**Background**

A national postal operator runs parcel and spare-parts depots in which staff push loaded shelves by hand. It will tender for an autonomous mobile robot that drives beneath a shelf, lifts it off the floor and carries it to a packing station. It expects to take 400 a year. This is a middle-priced product: bids are compared on price and upkeep together, and the depots' own technicians do the repairs.

**Goals**

- Carry 400 kg, its centre up to 50 mm from the robot's middle and 450 mm above the shelf's underside.
- Travel at 1.6 m/s and, laden, stop from that speed within 2 m, even if a drive fails.
- Raise the shelf's feet at least 25 mm off the floor, within 5 s.
- Turn on the spot beneath a raised shelf while the shelf keeps its bearing; a quarter turn takes at most 4 s.
- Work an 8 h shift on one charge, at an average draw of 130 W.

**Constraints**

- Shelf undersides are 285 mm above the floor. The legs leave a clear square of 860 mm. Charging bays are 600 mm wide.
- Each shelf has a position code in the middle of its underside, and each parking place has one on the floor.
- Floors are level concrete, dry but dusty, with steps of up to 5 mm.
- The robot weighs at most 135 kg.
- The depots' chargers are 48 V, some automatic and some with a hand-held plug.
- People walk in the same aisles: ISO 3691-4 applies, and no hand may reach the lifting or turning mechanism.
- One technician must be able to exchange the battery without raising the robot off the floor.

---

## What the shelf and the floor dictate

The lowered robot is 270 mm high, which leaves 15 mm under the shelf. Lifting the feet by 25 mm therefore needs 40 mm of stroke. I take 47 mm, so the feet rise 32 mm.

A plain rectangle of 540 × 776 mm would sweep √(540² + 776²) = 945 mm, too much between the legs. The body is therefore a circle cut to 540 mm wide, with rounded corners. Its bumpers lie on R388, so it turns within 776 mm.

Laden, the robot weighs about 519 kg. The lift carries the payload and about 40 kg of its own parts: 440 × 9.81 = 4.3 kN.

The codes lie on the central axis, so the middle stays open. One camera looks up through a 200 mm opening with a clear window, another looks down.

## Choices at the main forks

| Question | Chosen | Rejected, and why |
|---|---|---|
| Steering | Two driven wheels on the middle axle, four castors | Steered drive units: extra motors for sideways travel that nobody asked for |
| Grip | Rockers that share the load | Springs: see below |
| Lift | One screw ahead of the opening, links keep the tray level | Central screw: blocks the cameras. Four corner screws: four nuts to keep in step |
| Shelf's bearing | Slewing ring round the opening | Small central bearing: blocks the cameras |

## Grip that grows with the payload

Each wheel's brake gives 1.5 N m × 16 = 24 N m, so both give 2 × 24 / 0.0825 = 582 N. At friction 0.6 that needs 485 N on each wheel. Springs set to this would take 970 N of the empty robot's 1,170 N and leave the castors only 200 N.

Instead, each side has a rocker, pivoted 135 mm behind the axle, with the rear castor 95 mm behind the pivot. The wheel gets 95/230 = 41% of the pivot's load; with its own weight that makes about 0.7 kN under a centred payload. The pivots stand 114 mm high, so that the wheels' forward pull presses the rear castors down.

The pivots are also the rear tipping line. At the 0.5 m/s² ramp, a load 767 mm above the floor acts 39 mm further back. With the 50 mm offset that makes 89 mm, inside 135 mm.

A 5 mm step tilts a rocker less than 2° against the frame; rubber buffers stop it at 3.5°. The rocker is a 15 mm plate on a 20 mm pin, held in two lugs.

## Lifting off-centre

The screw stands 140 mm ahead of the middle. With the payload 50 mm to the rear, the tray is tipped by 3.92 kN × 0.19 m, plus 55 N m from its own parts: 800 N m. Four pairs of 90 mm links and an intermediate frame carry this. When the shelf is picked up, each link sees about 2.4 kN. Torque tubes join the rear links left to right and resist a load that stands to one side.

The ball nut turns in tapered roller bearings while the screw rises. The tray rests on a spherical seat, so that its tilt does not bend the screw. Two rails keep the screw from turning.

Two steel stops under the rails' cheeks end the descent with the plate 25 mm above the covers. Without them it could come down to 12 mm and pinch a finger. The drive's downward pull is limited to 3 kN, as the M6 screw between spindle and bracket bears about 11 kN.

## Each axis: need against supply

| Axis | Needed | Available |
|---|---|---|
| Drive wheel | (519 × 0.5 + 2% rolling drag of 102 N) × 0.0825 / 2 = 14.9 N m | 18 N m, peak 54; reducer bearings 4 kN radial |
| Lift | 4.3 kN; 3.8 N m at the nut | 12 kN rated; gearmotor 18 N m, brake 24 N m |
| Turntable | 1 m square shelf, 67 kg m², to 45°/s in 1 s: 52 N m | 170 N m at the plate |

A 3,000 rpm motor through 16:1 turns the 165 mm wheel at 187 rpm, which is 1.6 m/s. The screw's 5 mm lead gives 15 mm/s.

## Pieces, materials and processes at 400 a year

| Pieces | Material | Process and what it asks |
|---|---|---|
| Frame, rockers | S235 | Laser-cut and welded; tabs locate the walls, pivot seats are finished after welding |
| Skirts, bumper rails | S235 | Laser-cut strip, rolled |
| Links, pivot blocks | S235 | Milled; each rear pair is finished after welding to its tube |
| Lift housing, bracket, base | 6061 | Milled; the base is cut from tooling plate |
| Hollow shaft | 42CrMo4 | Turned, both bearing seats in one chucking |
| Gears, pins | 16MnCr5 | Hobbed or turned, case-hardened |
| Top plate | 6061 | Laser-cut and routed, 12 mm, under a 4 mm NBR mat |
| Plate window | PC | Routed from 4 mm clear sheet |
| Electronics trays | 5052 | Laser-cut, bent |
| Covers | ABS | Thermoformed from 6 mm sheet: cheap tools; walls lean 1.5° to release |
| Panels, arches | ABS | Injection-moulded, for detail on both faces |
| Light lenses | PC | Injection-moulded |
| Bumpers | EPDM | Compression-moulded |
| Tyres | Polyurethane rubber, 93 Shore A | Moulded onto the hubs |

Motors, reducers, slewing ring, ball screw, rails, bearings, castors, battery, sensors and controllers are bought.

## Energy, cables and people

A shift needs 130 W × 8 h = 1.04 kWh. The 48 V, 25 Ah NMC pack holds 1.17 kWh. Its bay gives about 4.7 litres, so the pack needs 250 Wh per litre, more than iron phosphate packs usually reach. Dock contacts and a front socket each have a relay that closes only on the charger's pilot signal.

Motor cables have loops at the rockers and under the tray, each tied to a grip. No cable crosses the slewing ring, so the plate turns endlessly. Many cables cross ahead of the lift in a duct.

A front lidar, two pressure-sensitive bumpers and two stop buttons act through a safety controller. A bellows closes the sides round the tray and ring. Its frame lies 3 mm below the plate and 2.5 mm round the teeth. The window is glued to a ledge in the plate, and can be exchanged without lifting the mat.

## Building it and opening it

The frame is welded, reamed and coated. Bumpers, rockers and castors follow. The lift is built on the bench as one module, lowered onto dowels and bolted from below. Drive units go in through the rockers from outside, then wheels, battery, electronics, deck, skirts, covers and top plate.

The screw's fixing and the rail cheeks are tightened last, through the tray, so that nut and carriages set their positions.

For a battery exchange, the rear cover, strap and dock bracket come off. The 7.5 kg pack lifts 20 mm over the lip of its pan and comes out rearward. The front cover needs the lift raised and four screws out; the lidar stays in place.

## Verdict against the brief

- **400 kg, off-centre:** missed on steps, otherwise to be tested. In a hard stop with the load forward, a front castor carries about 1.7 kN; it is rated for 200 kg, or 1.96 kN. But the frame stands on four points, so on a 5 mm step one front castor may briefly take the whole front load, about 2.5 kN. Each must bear that of a hard stop, 2 × 1.7 = 3.4 kN, and may need a larger well.
- **1.6 m/s:** met at the rated 3,000 rpm. Whether the motor holds that below 48 V, on a nearly empty pack, has to be worked out; if not, it needs a faster winding.
- **Stop within 2 m:** to be tested. The brakes alone give 582/519 = 1.12 m/s², so 1.1 m, and about 1.5 m with the response time. With the load forward and high this needs friction above 0.5. On dust at 0.4 I estimate 1.8 m, which uses up the lidar's whole 1.8 m field. The field must be lengthened by a margin still to be worked out; cutting speed instead would miss the 1.6 m/s, as the floors are dusty throughout.
- **Feet 25 mm up in 5 s:** met; 32 mm, full stroke in about 3 s.
- **Quarter turn in 4 s:** met by calculation; about 3 s with ramps. The drive wheels' grip while turning on the spot is to be tested.
- **8 h shift:** met at 130 W only while the pack is fairly new: 65 cells × 5 Ah × 3.6 V = 1.17 kWh, 12% more than needed. An older pack needs a top-up during the shift. Does the operator accept this below 1.04 / 1.17 = 89% capacity, or prefer a new pack?
- **285, 860 and 600 mm:** met; 270, 776 and 540 mm, once the plate is turned home: crosswise it spans 704 mm.
- **Reading both codes:** provided; to be tested, the shelf's through the window.
- **5 mm steps:** missed by the laden front castors; within the rockers' travel, to be tested. From rest, the front castors need about 2.5 kN × 0.64 = 1.6 kN of push, but the drives peak at 1.3 kN, and at friction 0.6 the tyres grip only about 2 × 0.7 × 0.6 = 0.8 kN: larger wheels or a run-up must be worked out. On steps of 11 to 13 mm the rear buffer would see about 2.3 kN, and the tyre would have less than 1 mm left in its arch.
- **135 kg:** met. The budget is 105 kg, but adding up the pieces gives about 119 kg.
- **48 V charging, both ways:** provided; the operator must still say whether its chargers have a fitting plug, the pilot signal and this pack's 13 × 4.2 = 54.6 V.
- **ISO 3691-4:** not met yet, and to be assessed. The lidar is not specified as a safety-rated scanner, and looks out about 200 mm above the floor, where it may miss a person lying down. A safety-rated one must replace it, sit lower and get more room in the nose. There is no rear scanner, so reversing is held to 0.1 m/s. The lift's stops keep 25 mm between plate and covers, and 254 − 225 = 29 mm over the lidar's cap.
- **No hand in the mechanism:** not met yet. The bellows closes the sides, and the window closes the plate's 200 mm hole, through which an arm could otherwise reach the links when no shelf is on top. But the raised plate closes on the covers from 72 to 25 mm, and a hand needs 100 mm (ISO 13854): a pressure-sensitive edge must stop it. Whether the cloth keeps a hand off the tray is to be tested.
- **Battery exchange by one person:** to be tested. Lifted 20 mm, the pack has only 1 mm free over the pan's lip and 1 mm under the deck. The lip, and the rail and skirt behind it, must be cut lower.
- **Middle price and upkeep:** not costed; both must be before the bid.

One more trade-off: the lift's brake has no hand release, so a dead robot keeps its shelf raised. It must get one that lowers the shelf slowly, so that nobody levers 400 kg off; whether a light shelf also sinks, against the friction of screw and gears, is to be tested.

## Not yet fit to carry shelves among people

The model that follows doesn't yet have the stronger castors, a sure way up 5 mm steps, the safety-rated scanner with its longer field, the lift's hand release, the plate's pressure-sensitive edge, or the lower lip behind the battery. These six hold up its release, and so do the tests named above and the operator's answers on the ageing pack and the chargers, which aren't in yet.

design.py (build123d, millimetres) builds the pieces and their assembly, and ends with product, the parts list, where each made piece names the folder of its shop programs. Its other words: bodies: what moves as one, the first standing still; joins: how the copies of a body hold; joints: a tree, each at 0 in the pose drawn; stops: copies that meet at the end of a range; loops: pins that close a linkage; couples: gears, screws, belts and cables; rolls: how it runs on the floor; cables: drawn only; order: each copy with the way it comes from, and how far; show: about six seconds of the product at work; along: threaded on before the wire is fixed; slings: cloth or cord fast to two bodies; carries: the load of its use; yearly: how many are made in a year; spec: the ratings, loads, sizes and flows of such a product; drives: what moves each axis; tools: tool points with their payload. Part 1 of 4:

FILE: design.py
"""Latent lifting AMR for 400 kg. Front toward -y, the robot's left toward +x."""

import functools
import math

from build123d import *


# Body in plan: a circle cut to the width, with round corners
HALF_WIDTH, BODY_R, CORNER_R = 270, 375, 100
BASE_Z, COVER_Z, TOP_Z = 25, 70, 229
SEAM, GAP = 3, 0.5
# Covers
COVER_SHEET = 6  # before it is drawn
COVER_WALL, COVER_DRAFT, COVER_EDGE, COVER_HOLLOW = 3.5, 1.5, 5, 2
SHOULDER_IN, SHOULDER_DOWN, HUMP_TOP, HUMP_FOOT = 16, 13, 45, 82
SHELF_Z, BROW_Y, BROW_R, BROW_DRAFT = 186, 286, 515, 3
DIMPLE_X, DIMPLE_Y, DIMPLE_D, DIMPLE_FLOOR, DIMPLE_DEPTH = 73, 343, 20, 14, 5
HATCH_X, HATCH_FRONT, HATCH_REAR, HATCH_CORNER = 198, 266, 250, 25  # the roof's opening under the plate
SIDE_SCREW_Y, COVER_SCREW_Z, SKIRT_SCREW_Z = (132.5, 162.5), 80, 54.5
LIDAR_Y, LIDAR_HOLE, LIDAR_D, LIDAR_HEAD, LIDAR_SCREWS, LIDAR_SINK = 335, 55, 43, 37, 21, 1.5
LIDAR_BASE = 50  # 2.5 free a side in its hole, for the formed cover's 1 and the bent bracket's 1
LIDAR_BODY = 39
# Skirts, bumpers, arches and lights
SKIRT_T, SKIRT_NOTCH_Y, SKIRT_SWEEP, BUMPER_TOP = 4, 231, 37, 47
BUMPER_X, BUMPER_R, BUMPER_CORNER, BUMPER_ROUND, BUMPER_WALL = 268, 388, 110, 9, 2.8
BUMPER_FOOT, FOOT_SQUEEZE, BUMPER_MOUTH, STRIP_T, STRIP_Z, STRIP_END = 2.5, 0.5, 6, 3, (28.5, 43.5), 226  # a steel strip inside the bumper clamps its two feet to the frame
RIM_X, RIM_R, RIM_CORNER, RIM_SWEEP, RIM_T, RIM_END, RIM_TOP = 250, 370, 92, 33.8, 3, 200, 55  # the rail carries the bumper and backs the skirt
ARCH_IN = 92.5
ARCH_OUT, ARCH_FACE, ARCH_DEPTH, ARCH_WALL, ARCH_CREASE, ARCH_BEVEL, EAR_T = 115, 268, 12, 2.5, 103, 5, 3
LINER_X, LINER_HOLE = 225, 112  # the arch goes on behind the wheel and keeps its spray from the electronics
LIGHT_Y, LIGHT_TOP, LENS_WALL = 213, 86, 2.5
LENS_LIP, LENS_LAP, LIGHT_BOARD_R, LIGHT_BOARD_W, LIGHT_SPAN, LIGHT_SCREWS, LENS_BOSS = 20, 9, 87, 15, 46, 38, 6
# Control panel: flat seats, each at an angle from the nose and a distance from the centre
PANEL_X, PANEL_TOP, PANEL_CORNER, PANEL_WALL, PANEL_LAP, PANEL_STEP = 214.5, 172, 16, 3, 8, 3
RECESS_X, RECESS_Z, WELL_Z, RECESS_BLEND = (66, 150, 199), 131, 93, 1.5
BUTTON_SEAT, PORT_SEAT, STOP_SEAT = (16.3, 362), (28.2, 362), (28.2, 350)
BUTTON_PITCH, BUTTON_Z, PORT_Z, BUTTON_HOLE, PORT_HOLE = 35, 153, 112, 19.2, 22.3
FLAP_W, FLAP_H, FLAP_Z, FLAP_CORNER, FLAP_Y = 90, 27, 95, 11, 367
DOCK_W, DOCK_H, DOCK_SCREWS, DOCK_PLAY, DOCK_Y, DOCK_T, DOCK_Z = 60, 20, 39, 1, 351.5, 4, (71, 107)
REAR_SEAT, REAR_POCKET, REAR_CONTROL_Z, APRON_X = (28.2, 358), (132, 204, 112, 169), 142, 128
# Top plate
PLATE_X, PLATE_R, PLATE_CORNER, PLATE_Z, PLATE_T, MAT_T, OPENING_D = 247, 352, 30, 254, 12, 4, 200
WINDOW_D, WINDOW_T, WINDOW_PLAY = 216, 4, 0.3  # it closes the plate's opening to hands
PLUG_D, PLATE_PCD, FLAG_AT = 21, 307, (-147, 188)
PLUG_SEAT, PLUG_BORE, PLUG_BARB, FLAG_D, FLAG_H, FLAG_PLAY = 3, 22.6, 0.6, 20, 4, 0.2
# Drive wheels; lengths along the axle count from the middle of the robot
WHEEL_D, WHEEL_W, DISC_D, DISC_PCD, DISC_T, DISC_PINS = 165, 40, 135, 109, 7, 22.5
AXLE_Z = WHEEL_D / 2
MOTOR_X, INPUT_X, ROCKER_X, ROCKER_T, OUTPUT_X, WEB_T = 30, 160, 194, 15, 247, 8
REDUCER_D, REDUCER_PCD, REDUCER_FLANGE, OUTPUT_D, OUTPUT_PCD, HUB_RECESS, DRIVE_RATIO = 90, 109, 8, 63, 50, 90, 16
SERVO_PILOT, SERVO_PCD = 50, 70  # 60 frame servo flange, shaft 14
# Suspension: on each side a rocker shares the load between the drive wheel and the rear castor, 41 to 59.
# The chassis stands on the front castors and on the rockers' pivots, so these lie well back; and they lie high, so that the wheels' pull presses the rear castors down
FRONT, REAR = -1, 1
PIVOT_Y, PIVOT_Z, LUG_T, LUG_PLAY, ROCKER_SWING = 135, 114, 10, 0.5, 3.5
BOSS_X, BOSS_D, PIVOT_D, PIVOT_BUSH, BUSH_FLANGE, BUSH_FLANGE_T = 165, 36, 20, 23, 30, 1.5
BUFFER_Y, BUFFER_D, BUFFER_T = {FRONT: -74, REAR: 279}, 20, 3
# Frame
BASE_T, WALL_T, TAB = 8, 6, 16
FLOOR = BASE_Z + BASE_T
WALL_X, WALL_TOP, BAY_Y, BAY_END, BAY_OUT, BAY_TOP = 150, 150, 166, 290, 245, 88
CASTOR_X, CASTOR_Y, CASTOR_WHEEL, CASTOR_TRAIL, CASTOR_HOLES, CASTOR_WELL = {FRONT: 162, REAR: 188}, {FRONT: 226, REAR: 230}, 63, 20, (32, 24), 112
WELL_STRETCH = 8  # a rear castor moves along y as its rocker swings
BAY_IN = {end: x - CASTOR_WELL / 2 - WALL_T for end, x in CASTOR_X.items()}
BAY_FLOOR = BAY_TOP + BASE_T
BRACKET_X = HALF_WIDTH - SKIRT_T - EAR_T  # the side brackets' outer face
# Lift linkage
STROKE, LIFT_BASE_T, LINK_X, LINK_L, LINK_W, LINK_H, TONGUE, FORK_PLAY, FORK_DEPTH = 47, 10, 120, 90, 40, 26, 20, 0.4, 26
LINK_Y, LOW_PIN_Z, HIGH_PIN_Z, PIN_D, BUSH_D, BLOCK_SCREWS, BAR_T, BAR_GAP = (-130, 110), 85, 196, 16, 18, 23, 12, 1
LIFT_FLOOR = FLOOR + LIFT_BASE_T
KNEE_Z = (LOW_PIN_Z + HIGH_PIN_Z) / 2
KNEE_OUT = math.sqrt(LINK_L**2 - (KNEE_Z - LOW_PIN_Z) ** 2)
BAR_X = LINK_X - LINK_W / 2 - BAR_GAP - BAR_T / 2
CROSS_BARS, CROSS_BAR_W = (22, 190), 20  # behind the front knee
TUBE_D, TUBE_WALL, TUBE_AT = 25, 4, 38  # torque tubes tie left to right; along the rear links from their outer pins
TUBE_BOSS, TUBE_SEAT, TUBE_PLAY = 36, 3, 0.2  # each end stands in a seat, with land round it for a fillet of 4
TRAY_Z, TRAY_T, TRAY_X, TRAY_FRONT = 212, 12, 144, 168
TRAY_TOP = TRAY_Z + TRAY_T
# Screw unit: ball screw 25 x 5, tapered roller bearings 32011 above and 32009 below
SCREW_Y, SCREW_D, LEAD, NUT_D, NUT_PCD, LIFT_RATIO = -140, 25, 5, 40, 51, 16
GEAR_MODULE, GEAR_TEETH, GEAR_Z, GEAR_W, GEAR_RECESS, BACKLASH = 2, 52, 46, 12, 2, 0.25
SHAFT_PILOT, SHAFT_PCD, SHAFT_BORE, FLANGE_PILOT, FLANGE_PCD = 42, 35, 28, 40, 31.5
MESH_ANGLE = math.radians(3 * 360 / GEAR_TEETH)  # the drive gear stands three teeth to the left, so that its motor has room to lie across the nose
MESH = (GEAR_MODULE * GEAR_TEETH * math.sin(MESH_ANGLE), -GEAR_MODULE * GEAR_TEETH * math.cos(MESH_ANGLE))
LIFT_MOTOR_X, LIFT_MOTOR_Y = MESH[0], SCREW_Y + MESH[1]
GEAR_SEAT = GEAR_Z + GEAR_W - GEAR_RECESS
LOWER_BEARING, UPPER_BEARING = (45, 75, 20, 15.5), (55, 90, 23, 17.5)  # bore, outside, width, cup's width
LOWER_BEARING_Z, UPPER_BEARING_Z, SHAFT_TOP, HOUSING_TOP, HOUSING_HALF, GEAR_ROOF, LUG_TOP = 69, 125, 164, 156, 50, 61, 65
CAGE_ROOM = (82, 4.5)  # the 32011's abutment diameter, and the room behind its cup
WING_X, WING_Y, WING_T, RAIL_X, BLOCK_Z, RAIL_H = 94, -4, 12, 76, 136.5, 28  # from the screw's axis
CHEEK_X, CHEEK_T, CHEEK_Z, BRIDGE_T, BRIDGE_GAP, RAIL_HOLES = (56, 85), 14, 58, 12, 4, (67, 127, 187)
BALL_SEAT, BALL_D, BALL_DROP = (15, 42, 15), 46, 10  # spherical plain thrust bearing GE15-AW: bore, outside, height; its sphere, and that one's centre under its back
SHAFT_WASHER, HOUSING_WASHER = (39, 10.7), (24, 11)  # its lower half's outside and height, its upper half's bore and height
MOTOR_PILOT, MOTOR_PCD, SPACER_H, MOTOR_PLATE_T = 64, 79, 25, 8
VANE_Z, VANE_T, VANE_TIP, SENSOR_Y = 75, 1.5, 34, -68
# Turntable
RING_MODULE, RING_TEETH, PINION_TEETH, TURN_RATIO = 2.5, 132, 20, 50
RING_BORE, RING_RACE, RING_PCD, RING_H, RING_TOOTH_W, PINION_W = 210, 268, 235, 26, 21, 22
PINION_Y = RING_MODULE * (RING_TEETH + PINION_TEETH) / 2
RING_Z = PLATE_Z - RING_H
TURN_SEAT, TURN_GEAR_L, TURN_MOTOR_L, TURN_PLAY = 6, 64, 114, 3  # the gearmotor's flange lies in a step of the tray, and its end in a well of the lift base
# A bellows closes the room between the deck and a frame that rides on the tray, so that no hand gets under tray or ring
BELLOWS_X, BELLOWS_Y, BELLOWS_R, BELLOWS_FOLD, BELLOWS_PLEATS, BELLOWS_POST_H, BELLOWS_FRAME_T = 173, (-173, 227), 25, 15, 4, 25, 2
BELLOWS_TOP = TRAY_TOP + BELLOWS_POST_H
# Battery, trays and deck
BATTERY_X, BATTERY_Y, BATTERY_TOP, PAN_T, STRAP_Y, STRAP_W, STRAP_T, STRAP_SCREW_X = 123, (226, 344), 203, 3, 278, 26, 2, 141
SHELF_X, SHELF_Y, SHELF_T, SHELF_R, POST_H, DECK_POST_H, BOARD_POST_H, BOARD_T = (159, 254), (234, 285), 3, 4, 60, 65, 6, 1.6
SHELF_TOP = BAY_FLOOR + POST_H + SHELF_T
DECK_SCREW_X, DECK_SCREW_Y, DECK_T, DECK_GAP = 184, (-207, 230), 3, 2
DECK_Z = SHELF_TOP + DECK_POST_H
UNIT_X, UNIT_Y, MIDDLE_X, BAY_UNIT, BAY_SMALL, FLOOR_UNIT, TAIL_UNIT, NOSE_UNIT = 208, 131, 194, (206, 215), (121, 215), (205, 128), (205, 253), (95, 320)  # where the electronics lie
DUCT_X, DUCT_Y, DUCT_W, DUCT_H, DUCT_WALL = 120, 291, 25, 60, 1.5
IO_BOARD, POWER_BOARD, BOARD_EDGE = (56, 92), (80, 120), 4.5
LIDAR_WEB_Y, ANGLE_T, CAMERA, CAMERA_Z = -304, 3, 40, (84, 130)

PITCH = {3: 0.5, 4: 0.7, 5: 0.8, 6: 1, 8: 1.25}
CLEAR = {3: 3.4, 4: 4.5, 5: 5.5, 6: 6.6, 8: 9}
SUNK_HEAD = {4: 8.96, 5: 11.2, 6: 13.44, 8: 17.92}
SUB, CUT = Mode.SUBTRACT, Mode.INTERSECT
LOW = (Align.CENTER, Align.CENTER, Align.MIN)
SIDES = (1, -1)
FRONT_VIEW, SIDE_VIEW = Plane.XZ, Plane.YZ


# Features


def tan(degrees):
    return math.tan(math.radians(degrees))


def polar(r, degrees):
    return r * math.cos(math.radians(degrees)), r * math.sin(math.radians(degrees))


def circle_of(d, count, start=0):
    return [polar(d / 2, start + 360 * k / count) for k in range(count)]


def corners(a, b, x=0, y=0):
    return [(x + a, y + b), (x - a, y + b), (x - a, y - b), (x + a, y - b)]


def pair(x, y):
    return [(x, y), (-x, y)]


def mirrored(half):
    """The points of one half, and their mirror images about x = 0."""
    return [*half, *[(-p[0], *p[1:]) for p in reversed(half) if p[0]]]


def shape(points, radius=0):
    """A polygon; a point's third number, or else radius, rounds that corner."""
    with BuildSketch() as s:
        with BuildLine():
            Polyline(*[p[:2] for p in points], close=True)
        make_face()
        for p in points:
            if r := p[2] if len(p) > 2 else radius:
                fillet(s.vertices().sort_by_distance((p[0], p[1], 0))[0], r)
    face = s.sketch.face()
    return Sketch([face if face.normal_at().Z > 0 else -face])


def oblong(x0, x1, y0, y1, radius=0):
    return shape([(x0, y0), (x1, y0), (x1, y1), (x0, y1)], radius)


def block(x0, x1, y0, y1, z0, z1, mode=Mode.ADD):
    with Locations(((x0 + x1) / 2, (y0 + y1) / 2, (z0 + z1) / 2)):
        Box(abs(x1 - x0), abs(y1 - y0), abs(z1 - z0), mode=mode)


def prism(sketch, z0, z1, on=Plane.XY, mode=Mode.ADD, taper=0):
    """A sketch, extruded from z0 to z1 along the plane's normal; a taper narrows it toward z1."""
    faces = [on.offset(z0) * (f if z1 > z0 else -f) for f in sketch.faces()]
    extrude(faces, abs(z1 - z0), taper=taper, mode=mode)


def turned(profile, mode=Mode.ADD):
    """A profile of (radius, z) points, revolved about z."""
    revolve(Plane.XZ * shape(profile), Axis.Z, mode=mode)


def rod(d, z0, z1, at=((0, 0),), on=Plane.XY, mode=Mode.ADD):
    with Locations(*[on.location * Pos(x, y, (z0 + z1) / 2) for x, y in at]):
        Cylinder(d / 2, abs(z1 - z0), mode=mode)


def bore(d, z0, z1, at=((0, 0),), on=Plane.XY):
    rod(d, z0, z1, at, on, SUB)


def countersink(mouth, d, z, at=((0, 0),), on=Plane.XY, way=1):
    """90 degree seats or lead-ins in a face at z that looks along way."""
    depth = (mouth - d) / 2
    with Locations(*[on.location * Pos(x, y, z - way * depth / 2) * Rot(90 - 90 * way, 0, 0) for x, y in at]):
        Cone(d / 2, mouth / 2, depth, mode=SUB)


def sunk_holes(d, top, bottom, at, on=Plane.XY):
    """Seats for ISO 10642 screws."""
    bore(CLEAR[d], bottom, top, at, on)
    countersink(SUNK_HEAD[d], CLEAR[d], top, at, on, 1 if top > bottom else -1)


def blind_taps(d, z, depth, at, on=Plane.XY, way=1):
    """Threads of a depth in a face at z that looks along way, drilled three pitches further."""
    bore(d, z, z - way * depth, at, on)
    bore(round(d - PITCH[d] + 0.001, 1), z, z - way * (depth + 3 * PITCH[d]), at, on)


def fit_bore(d, z0, z1, at=((0, 0),), on=Plane.XY):
    """A reamed or bored seat, with a lead-in at z1."""
    bore(d, z0, z1, at, on)
    countersink(d + 1, d, z1, at, on, 1 if z1 > z0 else -1)


def fold_section(path, t, radius):
    """The section of sheet that lies to the left of a path; a point's third number is its own inside radius."""
    points = [Vector(p[0], p[1]) for p in path]
    ways = [(b - a).normalized() for a, b in zip(points, points[1:])]
    near, far = [], []
    for k, (p, given) in enumerate(zip(points, path)):
        a, b = ways[max(k - 1, 0)], ways[min(k, len(ways) - 1)]
        r, turn = given[2] if len(given) > 2 else radius, a.cross(b).Z
        radii = (0, 0) if abs(turn) < 1e-6 else (r + t, r) if turn > 0 else (r, r + t)
        q = p + Vector(-a.Y - b.Y, a.X + b.X) * (t / (1 + a.dot(b)))
        near.append((p.X, p.Y, radii[0]))
        far.append((q.X, q.Y, radii[1]))
    return shape(near + far[::-1])


def gear(module, teeth):
    """Involute teeth at 20 degrees, one of them on +x."""
    pitch = module * teeth / 2
    base, tip, root = pitch * math.cos(math.radians(20)), pitch + module, pitch - 1.25 * module

    def involute(r):
        angle = math.acos(min(base / r, 1))
        return math.tan(angle) - angle

    def half(r):
        return math.degrees((math.pi * module - BACKLASH) / (4 * pitch) + involute(pitch) - involute(r))

    foot, edges = root + 0.3 * module, []
    radii = [max(foot, base) + (tip - max(foot, base)) * f for f in (0, 0.15, 0.35, 0.6, 1)]
    heel = half(foot) + math.degrees(0.3 * module / root)
    for k in range(teeth):
        mid, step = 360 * k / teeth, 360 / teeth
        for s in SIDES:
            edges.append(Edge.make_three_point_arc(polar(root, mid + s * heel), polar(root + 0.09 * module, mid + s * (0.7 * half(foot) + 0.3 * heel)), polar(foot, mid + s * half(foot))))
            if foot < base:
                edges.append(Edge.make_line(polar(foot, mid + s * half(foot)), polar(base, mid + s * half(base))))
            for three in [radii[:3], radii[2:]] if teeth < 40 else [radii[::2]]:
                edges.append(Edge.make_three_point_arc(*[polar(r, mid + s * half(r)) for r in three]))
        edges.append(Edge.make_three_point_arc(*[polar(tip, mid + s * half(tip)) for s in (-1, 0, 1)]))
        edges.append(Edge.make_three_point_arc(*[polar(root, a) for a in (mid + heel, mid + step / 2, mid + step - heel)]))
    face = Face(Wire.combine(edges)[0])
    return Sketch([face if face.normal_at().Z > 0 else -face])


# Skin


def plan(half, radius, corner, inset=0):
    with BuildSketch() as s:
        Circle(radius - inset)
        Rectangle(2 * (half - inset), 3 * radius, mode=CUT)
        fillet([v for v in s.vertices() if abs(abs(v.X) - half + inset) < 0.01], corner - inset)
    return s.sketch


def band_path(half, radius, corner, sweep, t, end):
    """The outer face of a strip that is rolled round the nose, from y = -end on the right to the left."""
    c, s = polar(1, sweep)
    knee = (radius - half * s) / c
    return [(-half, -end), (-half, -knee, corner - t), (0, -radius / c, radius - t), (half, -knee, corner - t), (half, -end)]


def lean(z):
    return (z - COVER_Z) * tan(COVER_DRAFT)


@functools.cache
def flank(inset, z0=COVER_Z - 20, z1=TOP_Z):
    """The leaning wall of the covers as a solid."""
    with BuildPart() as p:
        prism(plan(HALF_WIDTH, BODY_R, CORNER_R, inset + lean(z0)), z0, z1, taper=COVER_DRAFT)
    return p.part


def creases(part):
    """The sharp edges of a cover's body, as (outside, inside) lists."""
    found, faces = ([], []), {}
    for face in part.faces():
        for edge in face.edges():
            faces.setdefault(edge, []).append(face)
    for edge, both in faces.items():
        at = edge.position_at(0.5)
        if len(both) == 2 and at.Z > COVER_Z:
            a, b = (f.normal_at(at) for f in both)
            if a.get_angle(b) > 8:
                found[part.is_inside(at + (a - b).normalized() * 0.2)].append(edge)
    return found


@functools.cache
def cover_body(front, inset):
    """A cover's outer skin (inset 0) or its inside, whole and untrimmed, nose toward -y."""
    top = TOP_Z - inset
    less = 1 + inset * (math.hypot(1 / SHOULDER_IN, 1 / SHOULDER_DOWN) - 1 / SHOULDER_IN - 1 / SHOULDER_DOWN)
    ramp = inset * math.tan(math.atan2(SHOULDER_DOWN, HUMP_FOOT - HUMP_TOP) / 2)
    with BuildPart() as hump:
        prism(shape(mirrored([(HUMP_TOP - ramp, top), (2 * HUMP_FOOT - HUMP_TOP - ramp, top - 2 * SHOULDER_DOWN)])), -BODY_R, BODY_R, SIDE_VIEW)
        add(flank(inset, z1=top), mode=CUT)
    with BuildPart() as dimple:
        floor, ease = -DIMPLE_DEPTH - inset, inset * tan(30)
        turned([(0, floor), (DIMPLE_FLOOR / 2 + ease, floor, 1 + 0.7 * inset), (DIMPLE_D / 2 + ease, -inset), (DIMPLE_D / 2 + ease, 1), (0, 1)])
    with BuildPart() as p:
        add(flank(inset, z1=top))
        edge, across, down = HALF_WIDTH - inset - lean(top), SHOULDER_IN * less, SHOULDER_DOWN * less
        for s in SIDES:
            prism(shape([(s * (edge - 2 * across), top + down), (s * (edge + across), top - 2 * down), (s * (edge + across), top + down)]), -BODY_R, BODY_R, FRONT_VIEW, SUB)
        add(hump.part)
        if front:
            with BuildPart(mode=SUB):
                block(-BODY_R, BODY_R, -BODY_R - 10, -HUMP_FOOT, SHELF_Z - inset, TOP_Z + 10)
                with Locations((0, BROW_R - BROW_Y, SHELF_Z - 10)):
                    Cone(BROW_R - inset + 10 * tan(BROW_DRAFT), BROW_R - inset - 60 * tan(BROW_DRAFT), 70, align=LOW, mode=SUB)
        fillet(creases(p.part)[1], COVER_HOLLOW + 0.85 * inset)
        fillet(creases(p.part)[0], COVER_EDGE - inset)
        if front:
            with Locations(*[(x, y, SHELF_Z) for x, y in DIMPLES]):
                add(dimple.part, mode=SUB)
    return p.part


DIMPLES = pair(DIMPLE_X, -DIMPLE_Y)
COVER_SCREWS = [(-y, COVER_SCREW_Z) for y in SIDE_SCREW_Y]
ARCH_CUT = ARCH_OUT + 1


def panel_window(grow=0, foot=COVER_Z - 30):
    return shape(mirrored([(PANEL_X + grow, foot), (PANEL_X + grow, PANEL_TOP + grow, PANEL_CORNER + grow)]))


def hatch(front, inset=0):
    """Half of the opening in the roof; at the front its end is parallel to the wall behind the lidar."""
    with BuildSketch() as s:
        add(oblong(inset - HATCH_X, HATCH_X - inset, -BODY_R if front else inset - HATCH_REAR, 30))
        if front:
            with Locations((0, BROW_R - BROW_Y)):
                Circle(BROW_R - BROW_Y + HATCH_FRONT - inset, mode=CUT)
        fillet([v for v in s.vertices() if v.Y < 0 and abs(v.X) > 1], HATCH_CORNER - inset)
    return s.sketch


def lidar_hole():
    return Pos(0, -LIDAR_Y) * shape(corners(LIDAR_HOLE / 2, LIDAR_HOLE / 2), 3)


def cover(front):
    with BuildPart() as p:
        add(cover_body(front, 0))
        add(cover_body(front, COVER_WALL), mode=SUB)
        block(-BODY_R, BODY_R, -2 * BODY_R, -SEAM / 2, COVER_Z, TOP_Z + 5, CUT)
        prism(hatch(front), TOP_Z - 8, TOP_Z + 5, mode=SUB)
        prism(panel_window(), BROW_Y, BODY_R + 10, FRONT_VIEW, SUB)
        block(-BODY_R, BODY_R, -2 * BODY_R, -LIGHT_Y, COVER_Z - 5, LIGHT_TOP, SUB)
        bore(2 * ARCH_CUT, -BODY_R, BODY_R, [(0, AXLE_Z)], SIDE_VIEW)
        block(-BODY_R, BODY_R, -ARCH_CUT, 0, 0, AXLE_Z, SUB)
        for s in SIDES:
            sunk_holes(5, s * HALF_WIDTH, s * (HALF_WIDTH - 10), COVER_SCREWS, SIDE_VIEW)
        if front:
            prism(lidar_hole(), SHELF_Z - 6, SHELF_Z + 1, mode=SUB)
    return p.part


def make_front_cover():
    return cover(True)


def make_rear_cover():
    return cover(False)


def seat(which, side=1):
    """A flat seat in the panel: x along it, y up, z outward."""
    angle, distance = which
    ahead, out = polar(1, angle)
    return Plane((side * out * distance, -ahead * distance, 0), x_dir=(ahead, side * out, 0), z_dir=(side * out, -ahead, 0))


BUTTONS = pair(BUTTON_PITCH / 2, BUTTON_Z)


def pocket(points, mouth, floors, side, grow):
    """A drafted recess, open toward -y and closed by flat seats; points are (x, z, radius, way in x, way in z)."""
    edge = [(side * (x + i * grow), z + j * grow, max(r + grow, 1) if r > 0 else max(-r - grow, 1)) for x, z, r, i, j in points]
    with BuildPart() as p:
        prism(shape(edge), mouth, mouth - 75, FRONT_VIEW, taper=1)
        with BuildPart(mode=SUB):
            block(-BODY_R, BODY_R, -BODY_R - 20, 0, 0, TOP_Z)
            for floor in floors:
                split(bisect_by=seat(floor, side).offset(-grow), keep=Keep.BOTTOM)
    return p.part


@functools.cache
def panel_hollows(front, grow):
    """What the panel's face is sunk by (grow 0), or its back raised by."""
    (x0, x1, x2), top = RECESS_X, PANEL_TOP + 1
    recess = [(x0, top, 1.5, -1, 1), (x0, RECESS_Z, 4, -1, -1), (x1, RECESS_Z, -5, -1, -1), (x1, WELL_Z, 7, -1, -1), (x2, WELL_Z, 7, 1, -1), (x2, top, 1.5, 1, 1)]
    deep = [(x1, top - 1.5, 1.5, -1, 1), (x1, RECESS_Z + 2, 5, -1, -1), (x2 - 2, RECESS_Z + 2, 1.5, 1, -1), (x2 - 2, top - 1.5, 1.5, 1, 1)]
    x3, x4, sill, lintel = REAR_POCKET
    wide = [(x3, lintel, 6, -1, 1), (x3, sill, 6, -1, -1), (x4, sill, 6, 1, -1), (x4, lintel, 6, 1, 1)]  # a hand has room round the button
    kinds = [(recess, 372, (BUTTON_SEAT, PORT_SEAT)), (deep, 350, (STOP_SEAT,))] if front else [(wide, 360, (REAR_SEAT,))]
    hollows = [pocket(*kind, s, grow) for kind in kinds for s in SIDES]
    ease = grow * tan(30)
    with BuildPart() as middle:
        mouth = shape(mirrored([(48.5 + ease, FLAP_Z - 21 - ease), (60 + ease, FLAP_Z + 22 + ease)]), 7 + ease)
        prism(mouth, FLAP_Y + 9 - grow, FLAP_Y - grow, FRONT_VIEW, taper=30)
    return [*hollows, middle.part]


def flap_outline(grow=0):
    return shape(corners(FLAP_W / 2 + grow, FLAP_H / 2 + grow, 0, FLAP_Z), FLAP_CORNER + grow)


@functools.cache
def panel_front(front):
    """All that lies behind the panel's face, within its outline."""
    with BuildPart() as p:
        add(flank(0))
        add(panel_hollows(front, 0), mode=SUB)
        if front:
            rims = [(e, e.position_at(0.5)) for e in p.edges(Select.LAST)]
            fillet([e for e, at in rims if abs(math.hypot(at.X, at.Y) + lean(at.Z) - BODY_R) < 0.05 and COVER_Z < at.Z < SHELF_Z], RECESS_BLEND)
        outline = panel_window(-GAP, COVER_Z)
        if not front:  # an apron closes the skirt's notch
            outline += oblong(GAP - APRON_X, APRON_X - GAP, RIM_TOP + GAP, COVER_Z + 5, 3)
        prism(outline, BROW_Y - 10, BODY_R + 10, FRONT_VIEW, CUT)
        prism(shape(mirrored([(PANEL_X - GAP - 0.05, -BROW_Y), (PANEL_X - GAP - 0.05 - 100 * tan(0.7), -BROW_Y - 100)])), 0, TOP_Z, mode=CUT)
        with BuildPart():
            add(flank(COVER_WALL + 0.1))
            prism(panel_window(PANEL_LAP, LIGHT_TOP + LENS_LAP + 2), BROW_Y - 10, BODY_R + 10, FRONT_VIEW, CUT)
            add(panel_hollows(front, 0), mode=SUB)
    return p.part


@functools.cache
def panel_back(front):
    """The room behind the panel."""
    with BuildPart() as p:
        add(flank(PANEL_WALL))
        prism(panel_window(-PANEL_STEP), 0, BODY_R + 10, FRONT_VIEW, CUT)
        add(flank(COVER_WALL + 2.6))
        add(panel_hollows(front, PANEL_WALL), mode=SUB)
    return p.part


@functools.cache
def panel_moulding(front):
    with BuildPart() as p:
        add(panel_front(front))
        add(panel_back(front), mode=SUB)
        opening = flap_outline(-FLAP_LIP) if front else shape(corners(DOCK_W / 2 + DOCK_PLAY, DOCK_H / 2 + DOCK_PLAY, 0, FLAP_Z), 4 + DOCK_PLAY)
        prism(opening, FLAP_Y - PANEL_WALL - 1, FLAP_Y + 0.01, FRONT_VIEW, SUB)
    return p.part


def make_front_panel():
    with BuildPart() as p:
        add(panel_moulding(True))
        for s in SIDES:
            bore(BUTTON_HOLE, -PANEL_WALL - 1, 1, BUTTONS, seat(BUTTON_SEAT, s))
            bore(PORT_HOLE, -PANEL_WALL - 1, 1, [(0, PORT_Z)], seat(PORT_SEAT, s))
        bore(PORT_HOLE, -PANEL_WALL - 1, 1, [(0, BUTTON_Z)], seat(STOP_SEAT, -1))
    return p.part


def make_rear_panel():
    # It carries the second stop button and the brake release; the dock contacts pass through it freely
    with BuildPart() as p:
        add(panel_moulding(False))
        for s, d in zip(SIDES, (BUTTON_HOLE, PORT_HOLE)):
            bore(d, -PANEL_WALL - 1, 1, [(0, REAR_CONTROL_Z)], seat(REAR_SEAT, s))
    return p.part


FLAP_DEPTH, FLAP_WALL, FLAP_LIP, FLAP_FACE, FLAP_BARB = 7, 2.2, 1.5, 1.2, 0.6


def make_flap():
    """A soft cap over the panel's spare opening: its lip lies on z = 0, and a barb snaps behind the wall."""
    neck, behind_wall = -FLAP_LIP - 0.15, -PANEL_WALL - 0.2
    with BuildPart() as p:
        prism(flap_outline(), 0, FLAP_FACE)
        fillet(p.faces().sort_by(Axis.Z)[-1].edges(), 0.8)
        prism(flap_outline(neck), behind_wall, 0)
        prism(flap_outline(FLAP_BARB - FLAP_LIP), behind_wall, -FLAP_DEPTH, taper=20)
        prism(flap_outline(neck - FLAP_WALL), -FLAP_DEPTH, FLAP_FACE - FLAP_WALL, mode=SUB, taper=1)
        prism(oblong(-4, 4, FLAP_Z + FLAP_H / 2 - 1, FLAP_Z + FLAP_H), 0, FLAP_FACE, mode=SUB)  # nail notch
    return p.part


CORNER_AT = (HALF_WIDTH - CORNER_R, -math.sqrt((BODY_R - CORNER_R) ** 2 - (HALF_WIDTH - CORNER_R) ** 2))
LIGHT_ANGLE = math.degrees(math.atan2(CORNER_AT[1], CORNER_AT[0])) / 2
LIGHT_HOLES = [polar(LIGHT_BOARD_R, s * LIGHT_SCREWS / 2) for s in SIDES]
LIGHT_FRAME = Pos(*CORNER_AT) * Rot(0, 0, LIGHT_ANGLE)
LIP_TOP = LIGHT_TOP - 0.3
LIGHT_BOARD_Z = LIP_TOP - LENS_WALL - LENS_BOSS - BOARD_T


def make_left_lens():
    with BuildPart() as p:
        add(flank(0, COVER_Z + GAP, LIP_TOP))
        add(flank(LENS_WALL, COVER_Z, LIP_TOP - LENS_WALL), mode=SUB)
        add(flank(LENS_LIP, COVER_Z, LIGHT_TOP), mode=SUB)
        with BuildPart():  # the lap that is bonded behind the cover
            add(flank(COVER_WALL + 0.02, LIP_TOP, LIP_TOP + LENS_LAP))
            prism(plan(HALF_WIDTH, BODY_R, CORNER_R, COVER_WALL + 2), LIP_TOP + LENS_LAP, LIP_TOP, mode=SUB, taper=1)
        prism(oblong(PANEL_X + 0.2, BODY_R, -BODY_R, -LIGHT_Y - 0.2), COVER_Z, TOP_Z, mode=CUT, taper=0.7)
        with Locations(*[LIGHT_FRAME * Pos(x, y, LIGHT_BOARD_Z + BOARD_T) for x, y in LIGHT_HOLES]):
            Cone(2.5, 2.6, LENS_BOSS, align=LOW)
            Cone(0.95, 0.85, LENS_BOSS + 0.5, align=LOW, mode=SUB)
    return p.part


def make_right_lens():
    with BuildPart() as p:
        add(make_left_lens())
        mirror(about=Plane.YZ, mode=Mode.REPLACE)
    return p.part


def make_light_board():
    inner, outer = LIGHT_BOARD_R - LIGHT_BOARD_W / 2, LIGHT_BOARD_R + LIGHT_BOARD_W / 2
    with BuildPart() as p:
        rod(2 * outer, 0, BOARD_T)
        bore(2 * inner, 0, BOARD_T)
        prism(shape([(0, 0), polar(2 * outer, -LIGHT_SPAN / 2), polar(2 * outer, LIGHT_SPAN / 2)]), 0, BOARD_T, mode=CUT)
        bore(2.7, 0, BOARD_T, LIGHT_HOLES)
    return p.part


SKIRT_PATH = band_path(HALF_WIDTH, BODY_R, CORNER_R, SKIRT_SWEEP, SKIRT_T, ARCH_IN)


def make_skirt():
    knee = -SKIRT_PATH[1][1] - CORNER_R * tan(45 - SKIRT_SWEEP / 2)
    dx, dy = polar(2 * CORNER_R, math.degrees(math.asin((SKIRT_NOTCH_Y - knee) / CORNER_R)))
    with BuildPart() as p:
        prism(fold_section(SKIRT_PATH, SKIRT_T, 0), BASE_Z, COVER_Z - GAP)
        notch = mirrored([(CORNER_AT[0], -knee), (CORNER_AT[0] + dx, -knee - dy), (CORNER_AT[0] + dx, -2 * BODY_R)])
        prism(shape(notch), 0, BUMPER_TOP + GAP, mode=SUB)
        bore(2 * ARCH_OUT + 1, -BODY_R, BODY_R, [(0, AXLE_Z)], SIDE_VIEW)
        for s in SIDES:
            sunk_holes(5, s * HALF_WIDTH, s * (HALF_WIDTH - 10), [(-y, SKIRT_SCREW_Z) for y in SIDE_SCREW_Y], SIDE_VIEW)
    return p.part


def make_rear_skirt():
    # The battery comes out through the notch
    with BuildPart() as p:
        add(make_skirt())
        prism(shape(mirrored([(0, 0), (2 * APRON_X, -2 * math.sqrt((BODY_R - SKIRT_T) ** 2 - APRON_X**2))])), RIM_TOP, COVER_Z, mode=SUB)
    return p.part


def rim_path(out, t, end=RIM_END):
    """The outer face of a strip that lies out from the rail's face."""
    return band_path(RIM_X + out, RIM_R + out, RIM_CORNER + out, RIM_SWEEP, t, end)


def rim_plan(out=0):
    half = rim_path(out, 0)[1:-1]
    return shape(half + [(-x, -y, r) for x, y, r in half])


def bumper_body(inset):
    with BuildPart() as p:
        prism(plan(BUMPER_X, BUMPER_R, BUMPER_CORNER, inset), BASE_Z + inset, BUMPER_TOP - inset)
        fillet([e for f in p.faces().filter_by(Plane.XY) for e in f.edges()], BUMPER_ROUND - inset)
        block(-BODY_R, BODY_R, -2 * BODY_R, -SKIRT_NOTCH_Y - GAP, 0, COVER_Z, CUT)
    return p.part


RIM_PATH, RIM_HOLE_Z = rim_path(0, RIM_T), FLOOR + 4.5
STRIP_OUT = BUMPER_FOOT - FOOT_SQUEEZE + STRIP_T
STRIP_PATH = rim_path(STRIP_OUT, STRIP_T, STRIP_END)
RIM_SCREW_ANGLES, RIM_END_ANGLE = (19, 30), 78  # from the nose: on the long arc, and in the corner


def rim_faces():
    """A plane on the rail's outer face at each of the bumper's screws: x along it, y up, z outward."""
    x, y = RIM_X - RIM_CORNER, RIM_PATH[1][1] + RIM_CORNER * tan(45 - RIM_SWEEP / 2)
    return [face for s in SIDES for face in (*[seat((angle, RIM_R), s) for angle in RIM_SCREW_ANGLES], Plane(Pos(s * x, y) * seat((RIM_END_ANGLE, RIM_CORNER), s).location))]


def make_bumper():
    with BuildPart() as p:
        add(bumper_body(0))
        with BuildPart(mode=SUB):  # the room of strip and ribbon switch, from end to end
            add(bumper_body(BUMPER_WALL))
            prism(rim_plan(BUMPER_FOOT), 0, COVER_Z, mode=SUB)
        prism(rim_plan(BUMPER_FOOT + 1), RIM_HOLE_Z - BUMPER_MOUTH / 2, RIM_HOLE_Z + BUMPER_MOUTH / 2, mode=SUB)
        prism(rim_plan(), 0, COVER_Z, mode=SUB)
    return p.part


def make_bumper_strip():
    # It carries the ribbon switch
    with BuildPart() as p:
        prism(fold_section(STRIP_PATH, STRIP_T, 0), *STRIP_Z)
        bore(5, RIM_R, RIM_R + 10, [(0, RIM_HOLE_Z)], FRONT_VIEW)  # for the ribbon switch's lead
        for face in rim_faces():
            bore(4, 0, STRIP_OUT + 1, [(0, RIM_HOLE_Z)], face)
    return p.part


ARCH_BACK = ARCH_FACE - ARCH_DEPTH
SIDE_SCREWS = [(y, z) for y in SIDE_SCREW_Y for z in (SKIRT_SCREW_Z, COVER_SCREW_Z)]


def arch_face(inset):
    """The section of the arch's outer skin (inset 0) or of its back, from the liner's opening to the rim."""
    floor, foot, top = LINER_X + ARCH_WALL - inset, ARCH_FACE - ARCH_BEVEL - 0.6 * inset, ARCH_FACE - inset
    return [(LINER_HOLE / 2, floor), (ARCH_IN + inset - (foot - floor) * tan(1), floor, 1 + inset), (ARCH_IN + inset, foot, 3.5 - inset), (ARCH_CREASE + 0.2 * inset, top, 4 - inset),
            (ARCH_OUT - inset - (top - BRACKET_X) * tan(1.5), top, 1), (ARCH_OUT - inset, BRACKET_X)]


def make_wheel_arch():
    lean = (BRACKET_X - ARCH_BACK) * tan(1.5)
    with BuildPart() as p:
        reach = SIDE_SCREW_Y[1] + 9  # the side screws clamp two ears to the frame
        prism(oblong(-reach, reach, SKIRT_SCREW_Z - 9 - AXLE_Z, COVER_SCREW_Z + 7 - AXLE_Z, 4), BRACKET_X, BRACKET_X + EAR_T)
        bore(2 * ARCH_OUT - 3, ARCH_BACK, ARCH_FACE)
        turned([*arch_face(0), (ARCH_OUT - lean, ARCH_BACK), (ARCH_OUT - ARCH_WALL + lean, ARCH_BACK), *arch_face(ARCH_WALL)[-2::-1]])
        block(-BODY_R, BODY_R, -BODY_R, BASE_Z - AXLE_Z, 0, BODY_R, SUB)
        block(-ARCH_CREASE, ARCH_CREASE, -BODY_R, FLOOR + GAP - AXLE_Z, 0, ARCH_BACK, SUB)
        bore(CLEAR[5] + 0.5, ARCH_BACK, ARCH_FACE, [(s * y, z - AXLE_Z) for y, z in SIDE_SCREWS for s in SIDES])
    return p.part


PLATE_SCREWS = circle_of(PLATE_PCD, 8, 22.5)
FLAGS = [(s * FLAG_AT[0], s * FLAG_AT[1]) for s in SIDES]


def make_top_plate():
    with BuildPart() as p:
        prism(plan(PLATE_X, PLATE_R, PLATE_CORNER), 0, PLATE_T)
        bore(OPENING_D, 0, PLATE_T)
        bore(WINDOW_D + 2 * WINDOW_PLAY, PLATE_T - WINDOW_T, PLATE_T)
        bore(PLUG_BORE, PLATE_T - PLUG_SEAT, PLATE_T, PLATE_SCREWS + FLAGS)
        sunk_holes(8, PLATE_T - PLUG_SEAT, 0, PLATE_SCREWS)
        sunk_holes(5, PLATE_T - PLUG_SEAT, 0, FLAGS)
        bore(FLAG_D + FLAG_PLAY, 0, FLAG_H, FLAGS)  # the flags lie flush, so that nothing shears past the covers
    return p.part


def make_plate_mat():
    with BuildPart() as p:
        prism(plan(PLATE_X, PLATE_R, PLATE_CORNER), 0, MAT_T)
        bore(WINDOW_D + 2, 0, MAT_T)  # the window comes out through it
        bore(PLUG_D + 0.2, 0, MAT_T, PLATE_SCREWS + FLAGS)
    return p.part


def make_plate_window():
    with BuildPart() as p:
        rod(WINDOW_D, 0, WINDOW_T)
    return p.part


BARB_Z = PLUG_SEAT - 0.3


def make_screw_plug():
    """Its barb snaps under the mat."""
    r, h = PLUG_D / 2, PLUG_SEAT + MAT_T
    with BuildPart() as p:
        turned([(0, h), (r - 0.1, h), (r, BARB_Z), (r + PLUG_BARB, BARB_Z), (r + PLUG_BARB, BARB_Z - 0.4), (r - 0.3, 0), (r - 1.4, 0), (r - 1.5, h - 1.5, 0.5), (0, h - 1.5)])
    return p.part


HUB_IN, HUB_OUT = HALF_WIDTH - WHEEL_W, HALF_WIDTH - DISC_T
DISC_SCREWS, OUTPUT_SCREWS = circle_of(DISC_PCD, 12), circle_of(OUTPUT_PCD, 8)
HUB_CUP, HUB_PILOT = 123, 3


def make_tyre():
    with BuildPart() as p:
        turned([(DISC_D / 2, HUB_IN), (AXLE_Z, HUB_IN, 4), (AXLE_Z, HALF_WIDTH, 4), (DISC_D / 2, HALF_WIDTH)])
    return p.part


def make_wheel_hub():
    web, back, pilot = OUTPUT_X + WEB_T, OUTPUT_X - HUB_PILOT, OUTPUT_D / 2
    with BuildPart() as p:
        turned([(DISC_D / 2, HUB_IN), (DISC_D / 2, HUB_OUT), (HUB_RECESS / 2 + 0.5, HUB_OUT), (HUB_RECESS / 2, HUB_OUT - 0.5), (HUB_RECESS / 2, web), (16, web),
                (16, OUTPUT_X), (pilot, OUTPUT_X), (pilot, back + 0.5), (pilot + 0.5, back), (HUB_CUP / 2, back), (HUB_CUP / 2, HUB_IN)])
        bore(CLEAR[6], OUTPUT_X, web, OUTPUT_SCREWS)
        blind_taps(4, HUB_OUT, 10, DISC_SCREWS)
    return p.part


DISC_SPIGOT = 1.5


def make_wheel_disc():
    r, spigot = DISC_D / 2 - 0.2, HUB_RECESS / 2 - 0.03
    with BuildPart() as p:
        turned([(0, HALF_WIDTH), (r - 0.5, HALF_WIDTH), (r, HALF_WIDTH - 0.5), (r, HUB_OUT), (spigot, HUB_OUT), (spigot, HUB_OUT - 1), (spigot - 0.5, HUB_OUT - DISC_SPIGOT), (0, HUB_OUT - DISC_SPIGOT)])
        bore(CLEAR[4], HUB_OUT, HALF_WIDTH, DISC_SCREWS)
        bore(7.5, HALF_WIDTH - 4, HALF_WIDTH, DISC_SCREWS)
        bore(4, HUB_OUT, HALF_WIDTH, circle_of(DISC_PCD, 4, 75))  # jacking threads
        bore(6, HUB_OUT - DISC_SPIGOT, HALF_WIDTH, pair(DISC_PINS, 0))  # for a pin spanner
    return p.part


# Frame: a weldment of laser-cut plates that tabs locate in the base

QUARTERS = [(1, 1), (-1, 1), (-1, -1), (1, -1)]
WALL_END = BAY_Y - WALL_T / 2
CASTORS = [(sx * CASTOR_X[end], end * CASTOR_Y[end]) for sx, end in QUARTERS]
WALL_TABS, END_TABS, RIB_TABS = (-75, 75), (183, 277), {end: (x + 18, 228) for end, x in BAY_IN.items()}
ROCKER_MID, REDUCER_SEAT, LUG_OFF = ROCKER_X + ROCKER_T / 2, ROCKER_X + ROCKER_T, BUSH_FLANGE_T + LUG_PLAY + LUG_T / 2
LUG_X, LUG_FOOT, LUG_HEAD, LUG_TAB, PIN_SCREW = (BOSS_X - LUG_OFF, REDUCER_SEAT + LUG_OFF), (0, WALL_END - PIVOT_Y), 20, 11, 15.5
LUGS_IN, LUGS_OUT = LUG_X[0] - LUG_T / 2, LUG_X[1] + LUG_T / 2
BRACKET_Y, BRACKET_TAB = (ARCH_OUT + 3, 176), 147
LIFT_BOLTS = corners(128, 68, 0, -10) + pair(90, -125) + pair(90, 146)
LIFT_DOWELS = [(90, 80), (-80, -70)]
LIDAR_FEET = pair(38, LIDAR_WEB_Y - 18)
LIFTING_EYES = corners(160, 310)  # M8 threads for eye bolts, behind the covers
BAY_PITCH, SMALL_PITCH, NOSE_PITCH = 43, 35, 41
FLOOR_HOLES = [(s * FLOOR_UNIT[0] + e * BAY_PITCH, -FLOOR_UNIT[1]) for s in SIDES for e in SIDES] + [(NOSE_UNIT[0] + e * NOSE_PITCH, -NOSE_UNIT[1]) for e in SIDES]
SERVO_HALF = 30
TURN_WELL = SERVO_HALF + TURN_PLAY
TAB_PLAY = 0.1


def tabbed(y0, y1, top, tabs):
    """A plate that stands on the base; top: its upper corners, from y1 back to y0."""
    foot = [(y + dy, z) for y in tabs for dy, z in ((-TAB / 2, FLOOR), (-TAB / 2, BASE_Z + 1), (TAB / 2, BASE_Z + 1), (TAB / 2, FLOOR))]
    return shape([(y0, FLOOR), *foot, (y1, FLOOR), *top])


def make_base_plate():
    with BuildPart() as p:
        prism(rim_plan(), 0, BASE_T)
        prism(oblong(-BRACKET_X, BRACKET_X, 1 - STRIP_END, STRIP_END - 1, 4), 0, BASE_T)
        bore(CASTOR_WELL, 0, BASE_T, CASTORS[2:])
        with BuildSketch():
            with Locations(*CASTORS[:2]):
                SlotCenterToCenter(WELL_STRETCH, CASTOR_WELL, rotation=90)
        extrude(amount=BASE_T, mode=SUB)
        well = [(280, 110), (254, 110, 4), (254, 82, 4), (226, 82, 4), (226, 56, 4), (163, 56, 8)]
        for s in SIDES:
            prism(shape([(s * x, *rest) for x, *rest in well + [(x, -y, *r) for x, y, *r in reversed(well)]]), 0, BASE_T, mode=SUB)
        prism(oblong(-32, 32, -50, 34, 20), 0, BASE_T, mode=SUB)  # for the floor camera
        prism(oblong(-66, 66, 54, 122, 20), 0, BASE_T, mode=SUB)
        prism(shape(corners(TURN_WELL, TURN_WELL, 0, PINION_Y), 8), 0, BASE_T, mode=SUB)
        prism(oblong(-68, 68, 246, 324, 20), 0, BASE_T, mode=SUB)
        long, short = TAB / 2 + TAB_PLAY, WALL_T / 2 + TAB_PLAY
        slots = [(x, y, short, long) for y in WALL_TABS for x, y in pair(WALL_X, y)]
        slots += [(sx * x, end * BAY_Y, long, short) for sx, end in QUARTERS for x in RIB_TABS[end]]
        slots += [(sx * (BAY_IN[end] + WALL_T / 2), end * y, short, long) for sx, end in QUARTERS for y in END_TABS]
        slots += [(x, y, LUG_T / 2 + TAB_PLAY, long) for x in LUG_X for x, y in pair(x, PIVOT_Y + LUG_TAB)]
        slots += [(x, y, WALL_T + TAB_PLAY, long) for x, y in corners(BRACKET_X, BRACKET_TAB)]
        with BuildSketch():
            for x, y, a, b in slots:
                with Locations((x, y)):
                    Rectangle(2 * a, 2 * b)
        extrude(amount=BASE_T, mode=SUB)
        bore(CLEAR[8], 0, BASE_T, LIFT_BOLTS)
        bore(8, 0, BASE_T, LIFTING_EYES)
        bore(4, 0, BASE_T, FLOOR_HOLES)
        bore(5, 0, BASE_T, LIDAR_FEET)
        fit_bore(6, 0, BASE_T, LIFT_DOWELS)
    return p.part

def make_side_wall():
    with BuildPart() as p:
        prism(tabbed(-WALL_END, WALL_END, [(WALL_END, PIVOT_Z + LUG_HEAD), (PIVOT_Y, WALL_TOP, 10), (48 - WALL_END, WALL_TOP, 10), (-WALL_END, BAY_FLOOR + 6)], WALL_TABS), 0, WALL_T)
        prism(oblong(-46, 46, AXLE_Z - 43.5, AXLE_Z + 44.5, 8), 0, WALL_T, mode=SUB)
        bore(PIVOT_D + 4, 0, WALL_T, [(PIVOT_Y, PIVOT_Z)])  # the reamer of the lugs runs out into it
        bore(40, 0, WALL_T, pair(88, 108))
        bore(28, 0, WALL_T, [(-70, 60), (112, 58)])  # the cables of the lift bay leave here
    return p.part


def make_front_cross_rib():
    with BuildPart() as p:
        prism(tabbed(BAY_IN[FRONT], BAY_OUT, [(BAY_OUT, BAY_TOP), (BAY_IN[FRONT], BAY_TOP)], RIB_TABS[FRONT]), 0, WALL_T)
    return p.part


def make_rear_cross_rib():
    """It backs both lugs of a pivot, and runs out toward the turntable's motor."""
    inner = TURN_WELL + 7
    with BuildPart() as p:
        prism(tabbed(inner, BAY_OUT, [(BAY_OUT, BAY_TOP), (BAY_IN[REAR] - 10, BAY_TOP, 10), (inner, FLOOR + 10)], RIB_TABS[REAR]), 0, WALL_T)
    return p.part


DOCK_FEET = [(y, DOCK_Z[0] + 8) for y in (BAY_END + 9, BAY_END + 22)]
GUSSET_Y, GUSSET_TAB_Z, GUSSET_FOOT, GUSSET_KNEE, GUSSET_TIP = BAY_END - 5, 53, 16, (165, 62), 12


def end_wall(end):
    with BuildPart() as p:
        prism(tabbed(BAY_Y + WALL_T / 2, end, [(end, BAY_TOP), (BAY_Y + WALL_T / 2, BAY_TOP)], END_TABS), 0, WALL_T)
    return p.part


def make_end_wall():
    return end_wall(BAY_END)


def make_rear_end_wall():
    with BuildPart() as p:
        add(end_wall(DOCK_FEET[1][0] + 7))
        prism(shape(corners(WALL_T / 2 + TAB_PLAY, TAB / 2 + TAB_PLAY, GUSSET_Y, GUSSET_TAB_Z)), 0, WALL_T, mode=SUB)
        bore(5, 0, WALL_T, DOCK_FEET)
    return p.part


POSTS = {FRONT: [(171, 226), (241, 226)], REAR: [(171, 277), (241, 226)]}
BAY_EARS, SMALL_EARS, NOSE_EARS = ([(0, s * pitch) for s in SIDES] for pitch in (BAY_PITCH, SMALL_PITCH, NOSE_PITCH))
DUCT_SCREW = (DUCT_X - 10, DUCT_Y)
LIFT_GRIPS = [(137, 220), (137, 208)]  # where the cables that ride with the lift are tied down
BAY_HOLES = [(x, y + dy) for (x, y), ears in ((BAY_UNIT, BAY_EARS), (BAY_SMALL, SMALL_EARS)) for dx, dy in ears]
CASTOR_TAPS = {6: corners(*CASTOR_HOLES, CASTOR_X[FRONT], CASTOR_Y[FRONT]), 4: [*POSTS[FRONT], *BAY_HOLES, DUCT_SCREW]}
LEDGE_TAPS = {4: POSTS[REAR] + LIFT_GRIPS, 5: [(STRAP_SCREW_X, STRAP_Y)]}
REAR_PLATE = (CASTOR_HOLES[0] + 10, CASTOR_HOLES[1] + 9)


def make_front_castor_plate():
    inner, lobe = BAY_IN[FRONT], DUCT_Y + 9
    with BuildPart() as p:
        prism(shape([(inner, WALL_END), (BAY_OUT + 2, WALL_END), (BAY_OUT + 2, 241, 50), (203, BAY_END, 20), (DUCT_X + 14, BAY_END, 8), (DUCT_X + 4, lobe, 8), (inner, lobe)]), 0, BASE_T)
        for d, points in CASTOR_TAPS.items():
            bore(d, 0, BASE_T, points)
    return p.part


def make_rear_ledge():
    """The rear castor swings in its window."""
    (a, b), x, y = REAR_PLATE, CASTOR_X[REAR], CASTOR_Y[REAR]
    with BuildPart() as p:
        prism(shape([(BAY_IN[REAR], WALL_END), (BAY_OUT + 5, WALL_END), (BAY_OUT + 5, 256, 20), (220, BAY_END, 20), (BAY_IN[REAR], BAY_END)]), 0, BASE_T)
        prism(shape(corners(a + 4, b + 5, x, y), 8), 0, BASE_T, mode=SUB)
        for d, points in LEDGE_TAPS.items():
            bore(d, 0, BASE_T, points)
    return p.part


def make_ledge_gusset():
    """It carries the ledge under the rocker's buffer and arches over the castor's sweep; a tab locates it in the end wall."""
    wall, tab_end = BAY_IN[REAR] + WALL_T, BAY_IN[REAR] + 1
    tab = [(x, GUSSET_TAB_Z + dz) for x, dz in ((wall, TAB / 2), (tab_end, TAB / 2), (tab_end, -TAB / 2), (wall, -TAB / 2))]
    with BuildPart() as p:
        prism(shape([(wall, FLOOR), (wall + GUSSET_FOOT, FLOOR), (*GUSSET_KNEE, 10), (REDUCER_SEAT, BAY_TOP - GUSSET_TIP), (REDUCER_SEAT, BAY_TOP), (wall, BAY_TOP), *tab]), 0, WALL_T)
    return p.part


def make_pivot_lug():
    with BuildPart() as p:
        prism(tabbed(*LUG_FOOT, [(LUG_FOOT[1], PIVOT_Z + LUG_HEAD, 10), (-LUG_HEAD, PIVOT_Z + LUG_HEAD, 16), (-LUG_HEAD, PIVOT_Z - LUG_HEAD, 16), (LUG_FOOT[0], PIVOT_Z - 3 * LUG_HEAD, 20)], (LUG_TAB,)), 0, LUG_T)
        fit_bore(PIVOT_D, 0, LUG_T, [(0, PIVOT_Z)])
        countersink(PIVOT_D + 1, PIVOT_D, 0, [(0, PIVOT_Z)], way=-1)
        bore(4, 0, LUG_T, [(PIN_SCREW, PIVOT_Z)])
    return p.part


def make_side_bracket():
    with BuildPart() as p:
        prism(tabbed(*BRACKET_Y, [(BRACKET_Y[1], COVER_SCREW_Z + 10, 5), (BRACKET_Y[0], COVER_SCREW_Z + 10, 5)], (BRACKET_TAB,)), 0, WALL_T)
        bore(5, 0, WALL_T, SIDE_SCREWS)
    return p.part


def make_bumper_rail():
    with BuildPart() as p:
        prism(fold_section(RIM_PATH, RIM_T, 0), FLOOR, RIM_TOP)
        bore(5, RIM_R - 10, RIM_R + 1, [(0, RIM_HOLE_Z)], FRONT_VIEW)  # for the ribbon switch's lead
        for face in rim_faces():
            bore(CLEAR[4], -RIM_T - 1, 1, [(0, RIM_HOLE_Z)], face)
    return p.part


PAN_PATH = [(BATTERY_Y[1], RIM_TOP), (BATTERY_Y[1], FLOOR + PAN_T), (BATTERY_Y[0], FLOOR + PAN_T), (BATTERY_Y[0], RIM_TOP)]
PAN_X = 88


def make_battery_pan():
    with BuildPart() as p:
        prism(fold_section(PAN_PATH, PAN_T, PAN_T), -PAN_X, PAN_X, SIDE_VIEW)
    return p.part


# Suspension

REDUCER_SCREWS = circle_of(REDUCER_PCD, 8, 22.5)
BUFFER_Z = {FRONT: FLOOR, REAR: BAY_FLOOR}
BOSS_L, PIVOT_L, PIVOT_HEAD, PIVOT_HEAD_T = ROCKER_X - BOSS_X, LUGS_OUT - LUGS_IN, 40, 2.5


def stop_face(end, y):
    """The point of the rocker that lands on a buffer, y from its middle, at the end of the swing."""
    dy, dz = BUFFER_Y[end] + y - PIVOT_Y, BUFFER_Z[end] + BUFFER_T - PIVOT_Z
    dy, dz = polar(math.hypot(dy, dz), math.degrees(math.atan2(dz, dy)) + end * ROCKER_SWING)
    return PIVOT_Y + dy, PIVOT_Z + dz


def make_rocker():
    ring, eye, bridge = 62, 22, BAY_FLOOR + 7
    heel, toe = (CASTOR_Y[REAR] + s * (REAR_PLATE[1] - 6) for s in (-1, 1))
    nose, tail = stop_face(FRONT, -12), stop_face(REAR, 9)
    under = [(*nose, 4), stop_face(FRONT, 30), (40, 50), (PIVOT_Y, PIVOT_Z - eye, 20), (WALL_END - 6, PIVOT_Z - eye + 2, 4), (WALL_END - 2, bridge, 4), (heel - 6, bridge, 3), (heel, BAY_FLOOR), (toe, BAY_FLOOR), (*stop_face(REAR, -16), 3), (*tail, 2)]
    over = [(tail[0], tail[1] + 11, 5), (heel, PIVOT_Z + 16, 60), (PIVOT_Y - 6, PIVOT_Z + eye + 1, 60), (30, 118), (-46, 110), (nose[0], nose[1] + 14, 8)]
    with BuildPart() as p:
        rod(2 * ring, 0, ROCKER_T, [(0, AXLE_Z)])
        prism(shape(under + over), 0, ROCKER_T)
        block(-ring, ring, 0, BASE_Z + 1, 0, ROCKER_T, SUB)
        for d, at in ((REDUCER_D, (0, AXLE_Z)), (PIVOT_BUSH, (PIVOT_Y, PIVOT_Z))):
            fit_bore(d, 0, ROCKER_T, [at])
            countersink(d + 1, d, 0, [at], way=-1)
        bore(5, 0, ROCKER_T, [(y, z + AXLE_Z) for y, z in REDUCER_SCREWS])
    return p.part


def make_rocker_boss():
    """It sets the two bushes apart."""
    with BuildPart() as p:
        rod(BOSS_D, 0, BOSS_L)
        fit_bore(PIVOT_BUSH, 0, BOSS_L)
    return p.part
